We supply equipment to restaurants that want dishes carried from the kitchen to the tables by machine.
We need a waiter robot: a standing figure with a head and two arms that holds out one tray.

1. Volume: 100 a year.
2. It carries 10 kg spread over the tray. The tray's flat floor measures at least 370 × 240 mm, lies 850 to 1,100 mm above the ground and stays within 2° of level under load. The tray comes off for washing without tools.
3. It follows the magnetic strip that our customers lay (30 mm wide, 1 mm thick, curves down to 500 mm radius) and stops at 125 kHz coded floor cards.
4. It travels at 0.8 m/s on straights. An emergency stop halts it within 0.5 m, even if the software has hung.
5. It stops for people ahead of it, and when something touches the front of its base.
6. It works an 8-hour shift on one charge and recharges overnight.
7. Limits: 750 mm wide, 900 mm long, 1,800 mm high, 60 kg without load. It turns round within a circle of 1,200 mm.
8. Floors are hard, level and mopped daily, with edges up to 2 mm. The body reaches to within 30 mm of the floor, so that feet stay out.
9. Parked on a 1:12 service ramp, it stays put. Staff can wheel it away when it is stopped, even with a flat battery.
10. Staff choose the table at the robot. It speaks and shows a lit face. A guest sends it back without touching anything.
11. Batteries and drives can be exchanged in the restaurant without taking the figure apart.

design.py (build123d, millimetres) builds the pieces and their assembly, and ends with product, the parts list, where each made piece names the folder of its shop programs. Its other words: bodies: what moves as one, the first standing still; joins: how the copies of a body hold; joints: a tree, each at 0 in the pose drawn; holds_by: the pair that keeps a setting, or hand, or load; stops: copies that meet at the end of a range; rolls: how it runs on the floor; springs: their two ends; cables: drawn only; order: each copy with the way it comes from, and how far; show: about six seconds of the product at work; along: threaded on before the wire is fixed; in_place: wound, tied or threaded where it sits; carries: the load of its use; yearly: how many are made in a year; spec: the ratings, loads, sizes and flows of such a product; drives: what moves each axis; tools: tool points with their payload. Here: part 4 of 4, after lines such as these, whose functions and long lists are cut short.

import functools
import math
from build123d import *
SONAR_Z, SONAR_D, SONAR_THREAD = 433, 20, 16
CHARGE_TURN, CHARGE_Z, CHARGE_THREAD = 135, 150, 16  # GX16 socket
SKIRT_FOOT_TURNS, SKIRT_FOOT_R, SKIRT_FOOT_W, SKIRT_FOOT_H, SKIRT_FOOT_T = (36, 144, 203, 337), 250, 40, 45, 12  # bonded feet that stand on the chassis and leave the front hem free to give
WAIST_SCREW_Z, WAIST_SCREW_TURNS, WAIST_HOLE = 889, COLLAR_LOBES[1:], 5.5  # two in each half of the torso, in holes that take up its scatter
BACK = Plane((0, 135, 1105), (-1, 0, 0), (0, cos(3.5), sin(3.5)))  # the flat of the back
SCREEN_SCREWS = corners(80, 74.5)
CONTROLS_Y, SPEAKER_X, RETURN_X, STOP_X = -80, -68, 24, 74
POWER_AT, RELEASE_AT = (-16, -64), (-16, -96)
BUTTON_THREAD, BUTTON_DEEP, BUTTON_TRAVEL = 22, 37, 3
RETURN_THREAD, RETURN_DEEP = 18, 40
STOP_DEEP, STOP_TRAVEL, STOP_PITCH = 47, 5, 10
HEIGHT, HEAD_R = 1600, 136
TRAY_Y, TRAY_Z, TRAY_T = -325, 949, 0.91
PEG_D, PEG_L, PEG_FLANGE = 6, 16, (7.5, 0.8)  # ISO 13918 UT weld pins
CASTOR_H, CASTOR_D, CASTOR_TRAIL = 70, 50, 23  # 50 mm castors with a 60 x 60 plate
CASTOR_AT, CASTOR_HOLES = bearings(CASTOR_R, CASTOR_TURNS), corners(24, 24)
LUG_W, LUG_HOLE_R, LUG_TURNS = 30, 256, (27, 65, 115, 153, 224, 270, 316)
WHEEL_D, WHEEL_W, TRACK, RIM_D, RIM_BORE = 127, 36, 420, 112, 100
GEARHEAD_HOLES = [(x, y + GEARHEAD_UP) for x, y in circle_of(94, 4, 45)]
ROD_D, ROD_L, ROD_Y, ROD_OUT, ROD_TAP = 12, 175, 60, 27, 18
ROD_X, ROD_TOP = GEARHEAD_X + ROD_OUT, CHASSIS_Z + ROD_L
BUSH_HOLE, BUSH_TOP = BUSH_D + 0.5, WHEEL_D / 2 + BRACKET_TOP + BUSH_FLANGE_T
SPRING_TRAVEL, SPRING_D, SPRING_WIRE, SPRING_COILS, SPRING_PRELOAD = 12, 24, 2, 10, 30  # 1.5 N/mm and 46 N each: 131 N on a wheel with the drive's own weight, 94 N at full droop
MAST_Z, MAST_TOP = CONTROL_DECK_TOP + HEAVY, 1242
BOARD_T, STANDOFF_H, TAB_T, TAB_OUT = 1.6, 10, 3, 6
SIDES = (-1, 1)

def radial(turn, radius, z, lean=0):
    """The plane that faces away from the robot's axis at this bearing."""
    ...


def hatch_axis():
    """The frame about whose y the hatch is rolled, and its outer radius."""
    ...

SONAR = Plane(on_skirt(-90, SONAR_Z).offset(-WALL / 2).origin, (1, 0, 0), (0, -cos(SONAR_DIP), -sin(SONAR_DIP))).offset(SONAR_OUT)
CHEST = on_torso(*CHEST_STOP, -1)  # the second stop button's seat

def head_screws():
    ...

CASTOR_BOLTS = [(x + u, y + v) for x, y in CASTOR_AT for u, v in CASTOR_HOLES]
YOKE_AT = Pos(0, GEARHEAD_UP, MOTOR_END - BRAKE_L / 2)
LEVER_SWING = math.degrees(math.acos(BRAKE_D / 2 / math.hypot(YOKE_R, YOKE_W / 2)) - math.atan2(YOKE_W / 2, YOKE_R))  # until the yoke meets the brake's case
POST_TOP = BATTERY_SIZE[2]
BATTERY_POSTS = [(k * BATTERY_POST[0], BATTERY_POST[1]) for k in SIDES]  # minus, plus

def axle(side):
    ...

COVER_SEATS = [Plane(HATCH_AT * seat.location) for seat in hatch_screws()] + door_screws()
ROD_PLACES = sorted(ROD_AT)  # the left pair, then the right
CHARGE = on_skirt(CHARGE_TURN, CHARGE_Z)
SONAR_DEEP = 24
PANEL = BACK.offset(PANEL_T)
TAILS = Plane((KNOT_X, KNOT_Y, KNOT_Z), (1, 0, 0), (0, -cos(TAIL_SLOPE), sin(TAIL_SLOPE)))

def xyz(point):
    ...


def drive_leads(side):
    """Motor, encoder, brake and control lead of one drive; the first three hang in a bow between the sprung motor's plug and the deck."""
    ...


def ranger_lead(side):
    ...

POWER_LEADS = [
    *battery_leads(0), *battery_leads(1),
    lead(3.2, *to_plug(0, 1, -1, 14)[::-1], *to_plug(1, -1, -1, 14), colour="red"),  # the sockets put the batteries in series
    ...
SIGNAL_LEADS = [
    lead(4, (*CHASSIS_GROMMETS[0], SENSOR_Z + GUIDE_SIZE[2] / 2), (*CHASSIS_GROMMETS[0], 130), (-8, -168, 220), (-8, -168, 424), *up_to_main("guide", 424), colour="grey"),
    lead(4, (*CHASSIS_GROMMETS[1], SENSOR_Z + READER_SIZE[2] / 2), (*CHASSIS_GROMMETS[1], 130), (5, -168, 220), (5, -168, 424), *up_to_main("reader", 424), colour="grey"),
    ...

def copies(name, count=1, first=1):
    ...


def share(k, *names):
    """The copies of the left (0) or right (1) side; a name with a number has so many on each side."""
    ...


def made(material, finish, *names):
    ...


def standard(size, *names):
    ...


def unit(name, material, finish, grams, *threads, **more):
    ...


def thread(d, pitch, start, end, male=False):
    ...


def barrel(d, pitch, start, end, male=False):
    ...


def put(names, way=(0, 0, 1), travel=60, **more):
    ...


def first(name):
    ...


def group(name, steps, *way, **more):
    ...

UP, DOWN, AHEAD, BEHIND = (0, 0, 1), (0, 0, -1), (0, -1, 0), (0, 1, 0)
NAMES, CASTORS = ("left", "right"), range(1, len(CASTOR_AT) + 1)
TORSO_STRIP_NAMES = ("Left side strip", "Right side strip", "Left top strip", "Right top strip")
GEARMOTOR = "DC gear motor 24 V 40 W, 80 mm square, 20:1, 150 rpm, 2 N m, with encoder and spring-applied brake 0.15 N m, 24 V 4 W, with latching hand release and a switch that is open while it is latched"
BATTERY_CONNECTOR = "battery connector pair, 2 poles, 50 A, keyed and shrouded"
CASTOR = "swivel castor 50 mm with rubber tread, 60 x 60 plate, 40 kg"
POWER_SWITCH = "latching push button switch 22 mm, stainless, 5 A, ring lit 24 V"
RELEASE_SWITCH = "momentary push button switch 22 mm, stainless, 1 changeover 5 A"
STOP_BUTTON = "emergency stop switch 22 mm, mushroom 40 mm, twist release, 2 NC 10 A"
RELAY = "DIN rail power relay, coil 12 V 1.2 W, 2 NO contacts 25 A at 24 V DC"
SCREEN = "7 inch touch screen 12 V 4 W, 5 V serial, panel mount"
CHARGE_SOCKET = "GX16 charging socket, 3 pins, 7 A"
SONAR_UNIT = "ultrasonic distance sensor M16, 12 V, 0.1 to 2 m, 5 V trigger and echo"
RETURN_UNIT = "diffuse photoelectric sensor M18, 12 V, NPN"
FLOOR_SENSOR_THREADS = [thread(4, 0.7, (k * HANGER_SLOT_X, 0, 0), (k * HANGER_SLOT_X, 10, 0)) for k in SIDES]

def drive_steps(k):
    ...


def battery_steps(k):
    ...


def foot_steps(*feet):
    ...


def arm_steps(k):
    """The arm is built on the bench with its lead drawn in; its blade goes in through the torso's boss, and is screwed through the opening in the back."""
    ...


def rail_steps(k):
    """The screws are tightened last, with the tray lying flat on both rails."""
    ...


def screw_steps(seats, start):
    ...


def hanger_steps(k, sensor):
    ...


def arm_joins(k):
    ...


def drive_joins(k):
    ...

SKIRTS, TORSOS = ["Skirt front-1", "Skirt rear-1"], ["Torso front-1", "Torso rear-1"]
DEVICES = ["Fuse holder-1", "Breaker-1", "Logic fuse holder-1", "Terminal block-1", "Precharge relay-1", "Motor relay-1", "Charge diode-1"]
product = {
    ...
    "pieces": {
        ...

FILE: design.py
        **made("ABS", "chrome", "Ear cap"),
        **made("fabric", "#2f62b8 fabric", "Scarf band", "Scarf knot", "Scarf tails"),
        **made("stainless steel 304", "stainless steel", "Tray", "Seal sleeve"),
        **made("aluminium 6061-T6", "aluminium", "Chassis", "Driver deck", "Control deck", "Mast", "Mast foot", "Neck plate", "Bearing housing", "Wheel hub", "Stop tube", "Mast sleeve"),
        **made("aluminium 5052-H32", "aluminium", "Sensor hanger", "Face bracket", "Tray rail", "Driver bracket", "Mounting plate"),
        **made("mild steel S235", "zinc steel", "Skirt ring", "Ring lug", "Battery clip", "Motor bracket", "Drive plate", "Spring bridge", "Nut strip", "Crossbar", "Arm flange", "Left arm core", "Right arm core"),
        **made("free-cutting steel 11SMnPb30", "zinc steel", "Lower pillar", "Upper pillar"),
        **made("steel C45", "blackened steel", "Axle"),
        **made("spring steel", "blackened steel", "Suspension spring"),
        **made("TPU", "dark grey plastic", "Tyre", "Buffer"),
        **made("FR4", "green", "Main board", "Driver board"),
        **made("FR4", "black", "Face board"),
        **standard("ISO4762 M4x10", "Sensor screw", "Housing screw"), **standard("ISO4762 M4x12", "Bush screw"),
        **standard("ISO4762 M5x8", "Hanger screw", "Clip screw"), **standard("ISO4017 M5x8", "Terminal screw"), **standard("ISO4762 M5x12", "Lug screw", "Drive screw"),
        **standard("ISO4762 M5x16", "Motor screw", "Skirt screw", "Rail screw"), **standard("ISO4762 M5x30", "Head screw"), **standard("ISO7089 M5", "Head washer"),
        **standard("ISO4762 M6x12", "Wheel screw"), **standard("ISO4762 M6x16", "Castor bolt"), **standard("ISO4762 M6x20", "Rod screw"),
        **standard("ISO4762 M8x16", "Shoulder screw"), **standard("ISO4762 M8x20", "Pillar screw"), **standard("ISO4762 M8x25", "Mast bolt"), **standard("ISO4762 M6x50", "Saddle bolt"),
        **standard("ISO7380 M4x10", "Panel screw"), **standard("ISO7045 M3x20", "Battery socket screw"),
        **standard("ISO7045 M3x6", "Board screw", "Screen screw", "Resistor screw"), **standard("ISO7045 M3x10", "Speaker screw"), **standard("ISO7045 M3x16", "Range sensor screw"),
        **standard("ISO7045 M4x6", "DIN rail screw"), **standard("ISO7045 M4x8", "Module screw", "Driver bracket screw"),
        **standard("TAPPING 2.9x9.5", "Cover screw", "Face bracket screw"), **standard("TAPPING 4.2x13", "Waist screw", "Mounting plate screw"), **standard("TAPPING 4.2x25", "Junction screw"),
        **standard("ISO10511 M3", "Speaker nut"), **standard("ISO7040 M6", "Castor nut"), **standard("ISO7040 M8", "Mast nut"), **standard("ISO7089 M6", "Saddle washer"),
        **standard("ISO2338 6x14", "Shoulder dowel"), **standard("ISO2338 4x10", "Neck pin"), **standard("INSERT M5x8", "Insert"), **standard("BEARING 6202", "Bearing outer ring", "Bearing inner ring"),
        "Wheel washer": unit("large or penny washer M6, 20 x 1.5, zinc steel", "mild steel", "zinc steel", 3.3),
        **dict.fromkeys(("Skirt washer", "Rail washer"), unit("thick washer DIN 7349 M5, 15 x 2, zinc steel", "mild steel", "zinc steel", 2.4)),
        "Tray peg": unit("capacitor-discharge weld pin ISO 13918 UT 6 x 16, A2", "stainless steel 304", "stainless steel", 3.7),
        "Motor key": unit("parallel key DIN6885 A 3 x 3 x 16, steel C45", "steel C45", "bright steel", 1.1),
        "Wheel key": unit("parallel key DIN6885 A 5 x 5 x 12, steel C45", "steel C45", "bright steel", 2.1),
        "Circlip": unit("bore circlip DIN 472 35 x 1.5, groove 37 x 1.6", "spring steel", "blackened spring steel", 3.3),
        "Shaft seal": unit("rotary shaft seal 20 x 35 x 7, type A, nbr", "rubber", "black rubber", 10),
        "Standoff": unit("brass standoff M3 x 10, male-female", "brass", "brass", 2.2, barrel(3, 0.5, 0, -6, True), barrel(3, 0.5, STANDOFF_H, STANDOFF_H - 6)),
        "Chassis grommet": unit("snap-in cable grommet 16 x 12 for 6.4 mm panels", "TPE", "black rubber", 1.2),
        "Deck grommet": unit("snap-in cable grommet 40 x 32 for 4.8 mm panels", "TPE", "black rubber", 6),
        "Core bush": unit("push-in cable grommet for tube ends, 16 x 12", "TPE", "black rubber", 1),
        "Cable tie": unit("cable tie 4.8 x 300, nylon, 220 N", "pa66", "black plastic", 2, flexible=True),
        "Battery strap": unit("hook-and-loop battery strap 25 x 800, webbing", "fabric", "black fabric", 25, flexible=True),
        "Castor plate": unit(CASTOR, "zinc steel", "zinc steel", 86),
        "Castor fork": unit(CASTOR, "zinc steel", "zinc steel", 93),
        "Castor wheel": unit(CASTOR, "rubber", "grey", 33),
        "Guide rod": unit("hardened and ground linear shaft 12 h6 x 175, both ends tapped M6", "hardened shaft steel", "chrome", 147,
                          barrel(6, 1, 0, ROD_TAP), barrel(6, 1, ROD_L, ROD_L - ROD_TAP)),
        "Ball bush": unit("linear ball bush LMK12LUU, long, square flange", "bearing steel 100Cr6", "bright steel", 110),
        "Gearmotor": unit(GEARMOTOR, "aluminium A380", "dark grey paint", 2100, *(thread(5, 0.8, (x, y, 0), (x, y, -14)) for x, y in GEARHEAD_HOLES)),
        "Gearmotor shaft": unit(GEARMOTOR, "steel C45", "bright steel", 28),
        "Brake lever": unit(GEARMOTOR, "mild steel", "zinc steel", 35),
        "Battery": unit("sealed lead-acid battery 12 V 20 Ah, M5 terminals", "ABS", "black plastic", 5900, *(thread(5, 0.8, (x, y, POST_TOP), (x, y, POST_TOP - 10)) for x, y in BATTERY_POSTS)),
        "Ring terminal": unit("insulated ring terminal M5, 1.5 to 2.5 mm2", "copper", "tin", 1.5),
        "Terminal boot": unit("push-on insulating boot for M5 battery terminals", "TPE", "black rubber", 2),
        "Battery fuse": unit("in-line blade fuse holder with cap and adhesive pad, fuse 15 A", "pa66", "black plastic", 12),
        "Battery socket": unit(BATTERY_CONNECTOR, "PC", "red plastic", 30),
        "Battery plug": unit(BATTERY_CONNECTOR, "PC", "red plastic", 30),
        "Fuse holder": unit("DIN rail fuse holder with 10 x 38 fuse 4 A", "pa66", "white plastic", 60),
        "Logic fuse holder": unit("DIN rail fuse holder with 10 x 38 fuse 3 A", "pa66", "white plastic", 60),
        "Charge diode": unit("DIN rail blocking diode module, Schottky, 10 A, 60 V", "pa66", "grey plastic", 50),
        "Breaker": unit("DC circuit breaker 1 pole, 10 A, 60 V, DIN rail", "pa66", "white plastic", 110),
        "Terminal block": unit("DIN rail distribution terminal block, 5 poles, 32 A", "pa66", "grey plastic", 200),
        **dict.fromkeys(("Precharge relay", "Motor relay"), unit(RELAY, "pa66", "grey plastic", 130)),
        "Precharge resistor": unit("aluminium-clad wirewound resistor 22 ohm, 25 W", "aluminium 6063-T6", "gold anodised", 14),
        "DIN rail": unit("top-hat rail EN 60715 35 x 7.5, 254 long", "zinc steel", "zinc steel", 86),
        "Converter": unit("DC-DC converter 24 V to 12 V, 5 A, potted", "aluminium A380", "aluminium", 270),
        "Radio": unit("433 MHz serial radio module 5 V 0.5 W with aerial", "ABS", "black plastic", 45),
        "Voice module": unit("MP3 voice module 12 V with 5 W amplifier", "ABS", "black plastic", 50),
        "Junction block": unit("plug-in wiring junction block, 14 keyed sockets, 4 A", "pa66", "black plastic", 45),
        "Card reader": unit("RFID floor card reader 125 kHz, 12 V 1 W, 5 V serial", "ABS", "black plastic", 130, *FLOOR_SENSOR_THREADS),
        "Guide sensor": unit("magnetic guide sensor, 8 channels, 12 V 1 W, 5 V serial", "aluminium 6063-T6", "black anodised", 120, *FLOOR_SENSOR_THREADS),
        "Bumper switch": unit("self-adhesive ribbon switch 16 x 4 x 640, normally open, closes at 5 N, 8.2 kohm end resistor, lead at its middle", "PVC", "grey plastic", 55),
        "Sonar": unit(SONAR_UNIT, "PBT-GF30", "black plastic", 12, barrel(SONAR_THREAD, 1, 0, -SONAR_DEEP, True)),
        "Sonar nut": unit(SONAR_UNIT, "PBT-GF30", "black plastic", 1, barrel(SONAR_THREAD, 1, 0, 3)),
        "Charge socket": unit(CHARGE_SOCKET, "zinc", "nickel", 12, barrel(CHARGE_THREAD, 1, 0, 11.5, True)),
        "Charge socket nut": unit(CHARGE_SOCKET, "brass", "nickel", 1.4, barrel(CHARGE_THREAD, 1, 0, 2)),
        "Screen": unit(SCREEN, "ABS", "dark grey plastic", 520, *(thread(3, 0.5, (x, y, 0), (x, y, 4.5)) for x, y in SCREEN_SCREWS)),
        "Screen glass": unit(SCREEN, "glass", "black glass", 34),
        "Speaker": unit("loudspeaker 52 mm square, 8 ohm, 5 W", "zinc steel", "zinc steel", 106),
        "Power switch": unit(POWER_SWITCH, "stainless steel 304", "stainless steel", 29, barrel(BUTTON_THREAD, 1, 0, -16, True)),
        "Power button": unit(POWER_SWITCH, "stainless steel 304", "stainless steel", 4.8),
        "Power switch nut": unit(POWER_SWITCH, "brass", "nickel", 5, barrel(BUTTON_THREAD, 1, 0, 3)),
        "Release switch": unit(RELEASE_SWITCH, "stainless steel 304", "stainless steel", 29, barrel(BUTTON_THREAD, 1, 0, -16, True)),
        "Release button": unit(RELEASE_SWITCH, "stainless steel 304", "stainless steel", 4.8),
        "Release switch nut": unit(RELEASE_SWITCH, "brass", "nickel", 5, barrel(BUTTON_THREAD, 1, 0, 3)),
        "Return sensor": unit(RETURN_UNIT, "PBT-GF30", "black plastic", 25, barrel(RETURN_THREAD, 1, 0, -RETURN_DEEP, True)),
        "Return sensor nut": unit(RETURN_UNIT, "PBT-GF30", "black plastic", 2, barrel(RETURN_THREAD, 1, 0, 4)),
        "Stop button body": unit(STOP_BUTTON, "pa6", "yellow plastic", 14, barrel(BUTTON_THREAD, 1.5, 0, -13, True)),
        "Stop button head": unit(STOP_BUTTON, "pa6", "red plastic", 14),
        "Stop button ring": unit(STOP_BUTTON, "pa6", "grey plastic", 4, barrel(BUTTON_THREAD, 1.5, 0, 6)),
        "Stop button contacts": unit(STOP_BUTTON, "pa6", "grey plastic", 17),
        "Range sensor": unit("infrared distance sensor 5 V, 10 to 80 cm", "ABS", "#3a2018 plastic", 9),
    },
    "bodies": {
        "chassis": ["Chassis-1"],
        **{f"{name} carrier": share(k, "Motor bracket", "Gearmotor", ("Motor screw", 4), "Bearing housing", ("Housing screw", 4), ("Bearing outer ring", 2), "Circlip", "Shaft seal", ("Ball bush", 2), ("Bush screw", 8))
           for k, name in enumerate(NAMES)},
        **{f"{name} wheel": share(k, "Axle", "Gearmotor shaft", "Motor key", ("Bearing inner ring", 2), "Seal sleeve", "Wheel key", "Wheel hub", "Tyre", "Wheel washer", "Wheel screw") for k, name in enumerate(NAMES)},
        **{f"castor fork {k}": [f"Castor fork-{k}"] for k in CASTORS},
        **{f"castor wheel {k}": [f"Castor wheel-{k}"] for k in CASTORS},
        **{f"{name} brake lever": share(k, "Brake lever") for k, name in enumerate(NAMES)},
        "power button": ["Power button-1"],
        "release button": ["Release button-1"],
        "stop button": ["Stop button head-1"],
        "chest stop button": ["Stop button head-2"],
    },
    # Welds are MIG on steel and TIG on aluminium; the tray's pegs are stud-welded, which leaves its food side whole.
    # Each arm's blade is welded on in a jig that holds the blade by its fork and the core by its wrist.
    # Screws in tapped metal go in with medium threadlocker, but for those of terminals, boards and covers.
    "joins": [
        *([lug, "Skirt ring-1", "weld"] for lug in copies("Ring lug", len(LUG_TURNS))), ["Mast-1", "Mast foot-1", "weld"], *([dowel, "Crossbar-1", "press"] for dowel in copies("Shoulder dowel", 4)),
        *([peg, "Tray-1", "weld"] for peg in copies("Tray peg", 4)), *(["Tray-1", carrier, "rests"] for carrier in copies("Tray rail", 2)),
        *([f"Terminal boot-{k}", f"Terminal screw-{k}", "press"] for k in range(1, 5)), *([f"Battery fuse-{k}", f"Battery-{k}", "glue"] for k in (1, 2)),
        *drive_joins(0), *drive_joins(1), *arm_joins(0), *arm_joins(1),
        *([f"Buffer-{first + k}", f"Guide rod-{1 + k}", "press"] for first in (1, 5) for k in range(4)),
        *([grommet, "Chassis-1", "snap"] for grommet in copies("Chassis grommet", 2)),
        *([grommet, "Driver deck-1", "snap"] for grommet in copies("Deck grommet", 3)), *([grommet, "Control deck-1", "snap"] for grommet in copies("Deck grommet", 5, 4)),
        *([strap, battery, "tie"] for strap in copies("Battery strap", 2) for battery in copies("Battery", 2)), *([tie, "Mast-1", "tie"] for tie in copies("Cable tie", 2)),
        *([device, "DIN rail-1", "snap"] for device in DEVICES), ["Screen glass-1", "Screen-1", "glue"],
        [*SKIRTS, "glue"], *([piece, half, "glue"] for half in SKIRTS for piece in (*copies("Seam strip", 2), "Waist collar-1")), ["Waist plate-1", "Waist collar-1", "glue"],
        ["Bumper switch-1", "Skirt ring-1", "glue"], ["Sonar seat-1", "Skirt front-1", "glue"],
        ["Hatch frame-1", "Skirt front-1", "glue"], ["Left door ledge-1", "Skirt rear-1", "glue"], ["Right door ledge-1", "Skirt rear-1", "glue"],
        [*TORSOS, "glue"], *([piece, half, "glue"] for half in TORSOS for piece in share(0, "Neck plate", *TORSO_STRIP_NAMES)), ["Neck pin-1", "Neck plate-1", "press"],
        *([strip, "Torso rear-1", "glue"] for strip in copies("Nut strip", 2)),
        *([piece, "Head front-1", "glue"] for piece in ("Head floor-1", "Visor-1", *copies("Ear cap", 2), *copies("Head lug", 4))),
        *([f"Skirt foot-{k}", SKIRTS[turn < 180], "glue"] for k, turn in enumerate(SKIRT_FOOT_TURNS, 1)), *([f"Insert-{k}", f"Skirt foot-{k}", "press"] for k in range(1, 5)),
        ["Scarf band-1", "Torso front-1", "tie"], ["Scarf knot-1", "Scarf band-1", "sew"], ["Scarf tails-1", "Scarf knot-1", "sew"],
    ],
    "joints": [
        *({"name": f"{name} suspension", "type": "slide", "on": "chassis", "moves": f"{name} carrier", "at": [side * ROD_X, 0, BUSH_TOP], "axis": [0, 0, 1],
           "range": [-SPRING_TRAVEL, SPRING_TRAVEL]} for side, name in zip(SIDES, NAMES)),
        *({"name": f"{name} wheel", "type": "hinge", "on": f"{name} carrier", "moves": f"{name} wheel", "at": [side * TRACK / 2, 0, WHEEL_D / 2], "axis": [1, 0, 0]} for side, name in zip(SIDES, NAMES)),
        *({"name": f"castor swivel {k}", "type": "hinge", "on": "chassis", "moves": f"castor fork {k}", "at": [x, y, CASTOR_H], "axis": [0, 0, 1]} for k, (x, y) in enumerate(CASTOR_AT, 1)),
        *({"name": f"castor wheel {k}", "type": "hinge", "on": f"castor fork {k}", "moves": f"castor wheel {k}", "at": [x, y + CASTOR_TRAIL, CASTOR_D / 2], "axis": [1, 0, 0]} for k, (x, y) in enumerate(CASTOR_AT, 1)),
        *({"name": f"{name} hand release", "type": "hinge", "on": f"{name} carrier", "moves": f"{name} brake lever", "at": xyz((axle(SIDES[k]) * YOKE_AT).position), "axis": [0, -SIDES[k], 0],
           "range": [0, LEVER_SWING], "holds_by": share(k, "Gearmotor", "Brake lever")} for k, name in enumerate(NAMES)),
        {"name": "power", "type": "slide", "on": "chassis", "moves": "power button", "at": xyz(PANEL.from_local_coords(POWER_AT)), "axis": xyz(-PANEL.z_dir), "range": [0, BUTTON_TRAVEL],
         "holds_by": ["Power switch-1", "Power button-1"]},
        {"name": "release", "type": "slide", "on": "chassis", "moves": "release button", "at": xyz(PANEL.from_local_coords(RELEASE_AT)), "axis": xyz(-PANEL.z_dir), "range": [0, BUTTON_TRAVEL], "holds_by": "hand"},
        {"name": "stop", "type": "slide", "on": "chassis", "moves": "stop button", "at": xyz(PANEL.from_local_coords((STOP_X, CONTROLS_Y))), "axis": xyz(-PANEL.z_dir), "range": [0, STOP_TRAVEL],
         "holds_by": ["Stop button body-1", "Stop button head-1"]},
        {"name": "chest stop", "type": "slide", "on": "chassis", "moves": "chest stop button", "at": xyz(CHEST.origin), "axis": xyz(-CHEST.z_dir), "range": [0, STOP_TRAVEL],
         "holds_by": ["Stop button body-2", "Stop button head-2"]},
    ],
    "stops": [
        *({"joint": f"{name} suspension", "at": way * SPRING_TRAVEL, "between": [f"Ball bush-{2 * k + 1}", f"Buffer-{2 * k + first}"]} for k, name in enumerate(NAMES) for way, first in zip(SIDES, (1, 5))),
        *({"joint": f"{name} hand release", "at": LEVER_SWING, "between": share(k, "Brake lever", "Gearmotor")} for k, name in enumerate(NAMES)),
        {"joint": "power", "at": BUTTON_TRAVEL, "between": ["Power button-1", "Power switch-1"]},
        {"joint": "release", "at": BUTTON_TRAVEL, "between": ["Release button-1", "Release switch-1"]},
        {"joint": "stop", "at": STOP_TRAVEL, "between": ["Stop button head-1", "Stop button body-1"]},
        {"joint": "chest stop", "at": STOP_TRAVEL, "between": ["Stop button head-2", "Stop button body-2"]},
    ],
    "springs": [{"copy": f"Suspension spring-{k}", "from": [f"{NAMES[x > 0]} carrier", [x, y, BUSH_TOP]], "to": ["chassis", [x, y, ROD_TOP]]} for k, (x, y) in enumerate(ROD_PLACES, 1)],
    # The suspension's lower half is used only where the floor dips: at the foot of a 1:12 ramp the wheels drop 8.1 of their 12, and still press with 106 N.
    # At 131 N a wheel slips at about 4.7 N m, before the gearmotor's peak: 149 N of thrust. Loaded, a 3 mm edge takes 136; it is meant for level floors, and higher sills get a ramp.
    "drives": [{"joint": f"{name} wheel", "by": share(k, "Gearmotor", "Gearmotor shaft"), "rated": 2, "peak": 5, "speed": 900, "brake": True} for k, name in enumerate(NAMES)],
    "rolls": {"along": [0, -1, 0], "wheels": [*([f"{name} wheel", f"Tyre-{k}"] for k, name in enumerate(NAMES, 1)), *([f"castor wheel {k}", f"Castor wheel-{k}"] for k in CASTORS)]},
    "tools": [{"on": "Tray-1", "at": [0, TRAY_Y, TRAY_Z + TRAY_T], "payload_kg": 10}],
    "carries": [{"on": ["Tray-1"], "newtons": 100}],
    # Rails
    #   24 V battery: two 12 V 20 Ah batteries, each with booted posts, a 15 A fuse at its plus post and a plug of its own. Their sockets are in series, and feed the terminal block's main pole
    #     through the 10 A breaker. One wire ties minus to the frame; an unplugged battery has no way to it.
    #   24 V drives, 10 A peak: main pole, the first contacts of precharge relay and motor relay in series, then a 2 x 1.5 mm2 lead to each driver board, which has a 7 A fuse and chops at 5 A.
    #     The 22 ohm resistor lies across the motor relay's contact. The precharge relay closes first, on 1.2 A; the motor relay closes 60 ms later, on less than 1 V.
    #   24 V logic, 1.5 A: main pole, 3 A fuse, up the mast to the power switch and back to the switched pole. That feeds the converter and the precharge relay's second contact, and at that contact
    #     the main board's relay lead (0.5 mm2) reads the battery's voltage.
    #   24 V brakes, 0.35 A: both relays' second contacts in series, the release switch's resting contact, the brake pole, then a pair to each brake, which has its own varistor. A coasting motor can't feed them.
    #   Charging, 2 A: the socket's pin 1, the blocking diode, the 4 A fuse, the batteries' side of the breaker; pin 2 is minus. The diode keeps the battery off the pins.
    #   12 V, 2 A of 5: converter to the main board, which passes it by a 3 A fuse to screen, face, voice module, sonar, guide sensor, card reader, return sensor and relay coils.
    #   5 V, 0.2 A: the main board's regulator, for its controller, both encoders, the radio and both range sensors.
    # Ways
    #   Each motor: 2 x 1.5 mm2 from its driver board, ramped up and down at 0.5 m/s2. Each driver: 7 cores to the main board, which bring back its current, rail and fault. Each encoder: 4 cores, and 2 more for
    #     the brake lever's switch, which lies in series with both relays' coils.
    #   Stop buttons, 4 cores each to the junction block, which puts the two in series, and on by the harness: their first contacts lie in series with both relays' coils;
    #     their second contacts keep the drivers awake and the coils' return closed. Either one cuts both drives and
    #     both brake coils, and the springs brake the wheels. So do the power switch, the breaker and a blown logic fuse. The logic reads both contacts, and waits to be restarted at the screen.
    #   Relays: the logic drops both while the robot stands, and tests them by the drivers' rails. A rail that stays up shows a welded precharge relay, one that jumps at the start a welded motor relay;
    #     the other relay still opens, and the robot won't start again.
    #   Bumper, overload and charger each drop the relays and put the drivers to sleep without the logic: the ribbon switch when the hem is pushed in, the main board's timers when a motor
    #     takes over 2.5 A (within 3.5 s if the tyres slip), and the charger's plug by bridging pin 3 to minus.
    #   Brake release, 3 cores by the junction block: while it is held, the button feeds the brake pole from the diode's side of the 4 A fuse, so that the robot can be wheeled even when stopped or off.
    #     With no battery, the levers on the brakes are latched open through the front hatch.
    #   Sonar, bumper, guide sensor, card reader, radio, voice module: a lead each to their own sockets on the main board. The three 12 V sensors have JST PH plugs, the 5 V encoders and radio JST XH.
    #   Screen, face board, return sensor, range sensors: a lead each to the junction block on the mast, and from there the 14-core harness. Speaker: a pair from the voice module, by the junction block.
    "cables": [*POWER_LEADS, *drive_leads(-1), *drive_leads(1), *SIGNAL_LEADS, ranger_lead(-1), ranger_lead(1)],
    "order": [
        first("Chassis-1"),
        *group("ring", [first("Skirt ring-1"), put(copies("Ring lug", len(LUG_TURNS)))], DOWN), put(copies("Lug screw", len(LUG_TURNS))), put("Bumper switch-1", AHEAD),
        put(copies("Chassis grommet", 2)), *hanger_steps(0, "Card reader-1"), *hanger_steps(1, "Guide sensor-1"),
        put("Ring terminal-5"), put("Terminal screw-5"), put(copies("Battery clip", 4)), put(copies("Clip screw", 8)), put(copies("Lower pillar", 4)), put(copies("Pillar screw", 4), DOWN),
        *group("driver deck", [
            first("Driver deck-1"), put(copies("Deck grommet", 3)), put(copies("Driver bracket", 2)), put(copies("Driver bracket screw", 4)), put(copies("Battery socket", 2)), put(copies("Battery socket screw", 4))]),
        put(copies("Upper pillar", 4)),
        *group("control deck", [
            first("Control deck-1"), put(copies("Deck grommet", 5, 4)), *group("mast", [first("Mast foot-1"), put("Mast-1")]), put(copies("Mast bolt", 4)), put(copies("Mast nut", 4), DOWN),
            put(["Radio-1", "Voice module-1"]), put(copies("Module screw", 4, 3)), put("DIN rail-1"), put(copies("DIN rail screw", 2)), put(DEVICES)]),
        put(copies("Pillar screw", 4, 5)),
        *group("mounting plate", [first("Mounting plate-1"), put(["Converter-1", "Precharge resistor-1"], BEHIND), put(copies("Module screw", 2) + copies("Resistor screw", 2), BEHIND)], BEHIND),
        put(copies("Mounting plate screw", 4), BEHIND), put(copies("Standoff", 12), BEHIND), {"put": copies("Cable tie", 2), "in_place": "tied"},
        *drive_steps(0), *drive_steps(1),
        *(put(share(k - 1, "Castor plate", "Castor fork", "Castor wheel"), DOWN) for k in CASTORS), put(copies("Castor bolt", len(CASTOR_BOLTS)), DOWN), put(copies("Castor nut", len(CASTOR_BOLTS))),
        *group("skirt", [
            first("Skirt front-1"), put("Hatch frame-1", BEHIND), *foot_steps(3, 4), put("Sonar seat-1", -SONAR.z_dir), put("Sonar-1", SONAR.z_dir), put("Sonar nut-1", -SONAR.z_dir), put(copies("Seam strip", 2), BEHIND),
            *group("collar", [first("Waist collar-1"), put("Waist plate-1")]),
            *group("rear of the skirt", [
                first("Skirt rear-1"), put(["Left door ledge-1", "Right door ledge-1"], AHEAD), *foot_steps(1, 2), put("Charge socket-1", -CHARGE.z_dir), put("Charge socket nut-1", CHARGE.z_dir)], BEHIND, 320)], UP, MAST_TOP),
        put(copies("Skirt washer", 4), DOWN), put(copies("Skirt screw", 4), DOWN),
        # boards and batteries go in through the rear cover's opening, as they do in service
        put([*copies("Driver board", 2), "Main board-1"], BEHIND, 220), put(copies("Board screw", 12), BEHIND, 220),
        *battery_steps(0), *battery_steps(1), put(copies("Battery clip", 2, 5), BEHIND), put(copies("Clip screw", 4, 9)),
        {"put": copies("Battery strap", 2), "in_place": "threaded"},
        put("Junction block-1", BEHIND), put(copies("Junction screw", 2), BEHIND),
        *group("crossbar", [first("Crossbar-1"), put(copies("Shoulder dowel", 4), AHEAD)], AHEAD), *(put(copies(name, 2), BEHIND) for name in ("Mast sleeve", "Saddle washer", "Saddle bolt")),
        *group("torso", [
            first("Torso front-1"), put(["Stop button body-2", "Stop button head-2"], CHEST.z_dir), put("Stop button ring-2", -CHEST.z_dir), put("Stop button contacts-2", -CHEST.z_dir),
            put(share(0, *TORSO_STRIP_NAMES), BEHIND), *group("neck plate", [first("Neck plate-1"), put("Neck pin-1", AHEAD)], BEHIND, 100),
            *group("back", [first("Torso rear-1"), put(copies("Nut strip", 2), -BACK.z_dir)], BEHIND, 200)], UP, 380),
        *(put(f"Waist screw-{k}", radial(turn, 1, 0).z_dir, 20) for k, turn in enumerate(WAIST_SCREW_TURNS, 1)),
        *arm_steps(0), *arm_steps(1),
        *group("head", [
            first("Head floor-1"), put("Face bracket-1"), put(copies("Face bracket screw", 2)), put(copies("Standoff", 4, 13), AHEAD), put("Face board-1", AHEAD),
            put(copies("Board screw", 4, 13), AHEAD),
            *group("face", [first("Head front-1"), put("Visor-1", BEHIND, 140), put(copies("Head lug", 4), BEHIND), put("Ear cap-1", (-1, 0, 0)), put("Ear cap-2", (1, 0, 0))], AHEAD, 150)]),
        put(copies("Head washer", 3), UP, 260), put(copies("Head screw", 3), UP, 290), put("Head rear-1", BEHIND, 150), *screw_steps(head_screws(), len(COVER_SEATS) + 1),
        *group("back panel", [
            first("Back panel-1"), put(["Screen-1", "Screen glass-1"], BACK.z_dir), put(copies("Screen screw", 4), -BACK.z_dir),
            put("Speaker-1", -BACK.z_dir), put(copies("Speaker screw", 4), BACK.z_dir), put(copies("Speaker nut", 4), -BACK.z_dir),
            put(["Power switch-1", "Power button-1"], BACK.z_dir), put("Power switch nut-1", -BACK.z_dir),
            put(["Release switch-1", "Release button-1"], BACK.z_dir), put("Release switch nut-1", -BACK.z_dir), put("Return sensor-1", BACK.z_dir), put("Return sensor nut-1", -BACK.z_dir),
            put(["Stop button body-1", "Stop button head-1"], BACK.z_dir), put("Stop button ring-1", -BACK.z_dir), put("Stop button contacts-1", -BACK.z_dir)], BACK.z_dir),
        put(copies("Panel screw", 4), BACK.z_dir),
        *rail_steps(0), *rail_steps(1),
        {"group": "tray", "steps": [first("Tray-1"), put(copies("Tray peg", 4), DOWN)]}, {"put": ["@tray"], "path": [[0, 0, PEG_L + 1], [0, -350, 0]]},
        put(copies("Battery plug", 2), BEHIND), put("Hatch-1", hatch_axis()[0].z_dir), put("Rear cover-1", BEHIND), *screw_steps(COVER_SEATS, 1),
        {"put": ["Scarf band-1"], "in_place": "tied"}, *group("bow", [first("Scarf tails-1"), put("Scarf knot-1", TAILS.y_dir)], AHEAD, 120),
    ],
    "show": [
        {"move": {"power": BUTTON_TRAVEL}, "seconds": 0.4},
        {"move": {"roll": 900}, "seconds": 2.2},
        {"light": True, "seconds": 1.2},
        {"move": {"roll": 0}, "seconds": 2.2},
    ],
    "spec": {
        "size": [657, 785, HEIGHT],
        "grams": 50000,
        "volts": 24, "watts": 63, "run_hours": 8,  # 63 W while it drives and speaks, about 33 W over a shift
        "loads": [{"on": "Tray-1", "newtons": 100, "way": [0, 0, -1], "at": [0, TRAY_Y, TRAY_Z + TRAY_T]}],
    },
}
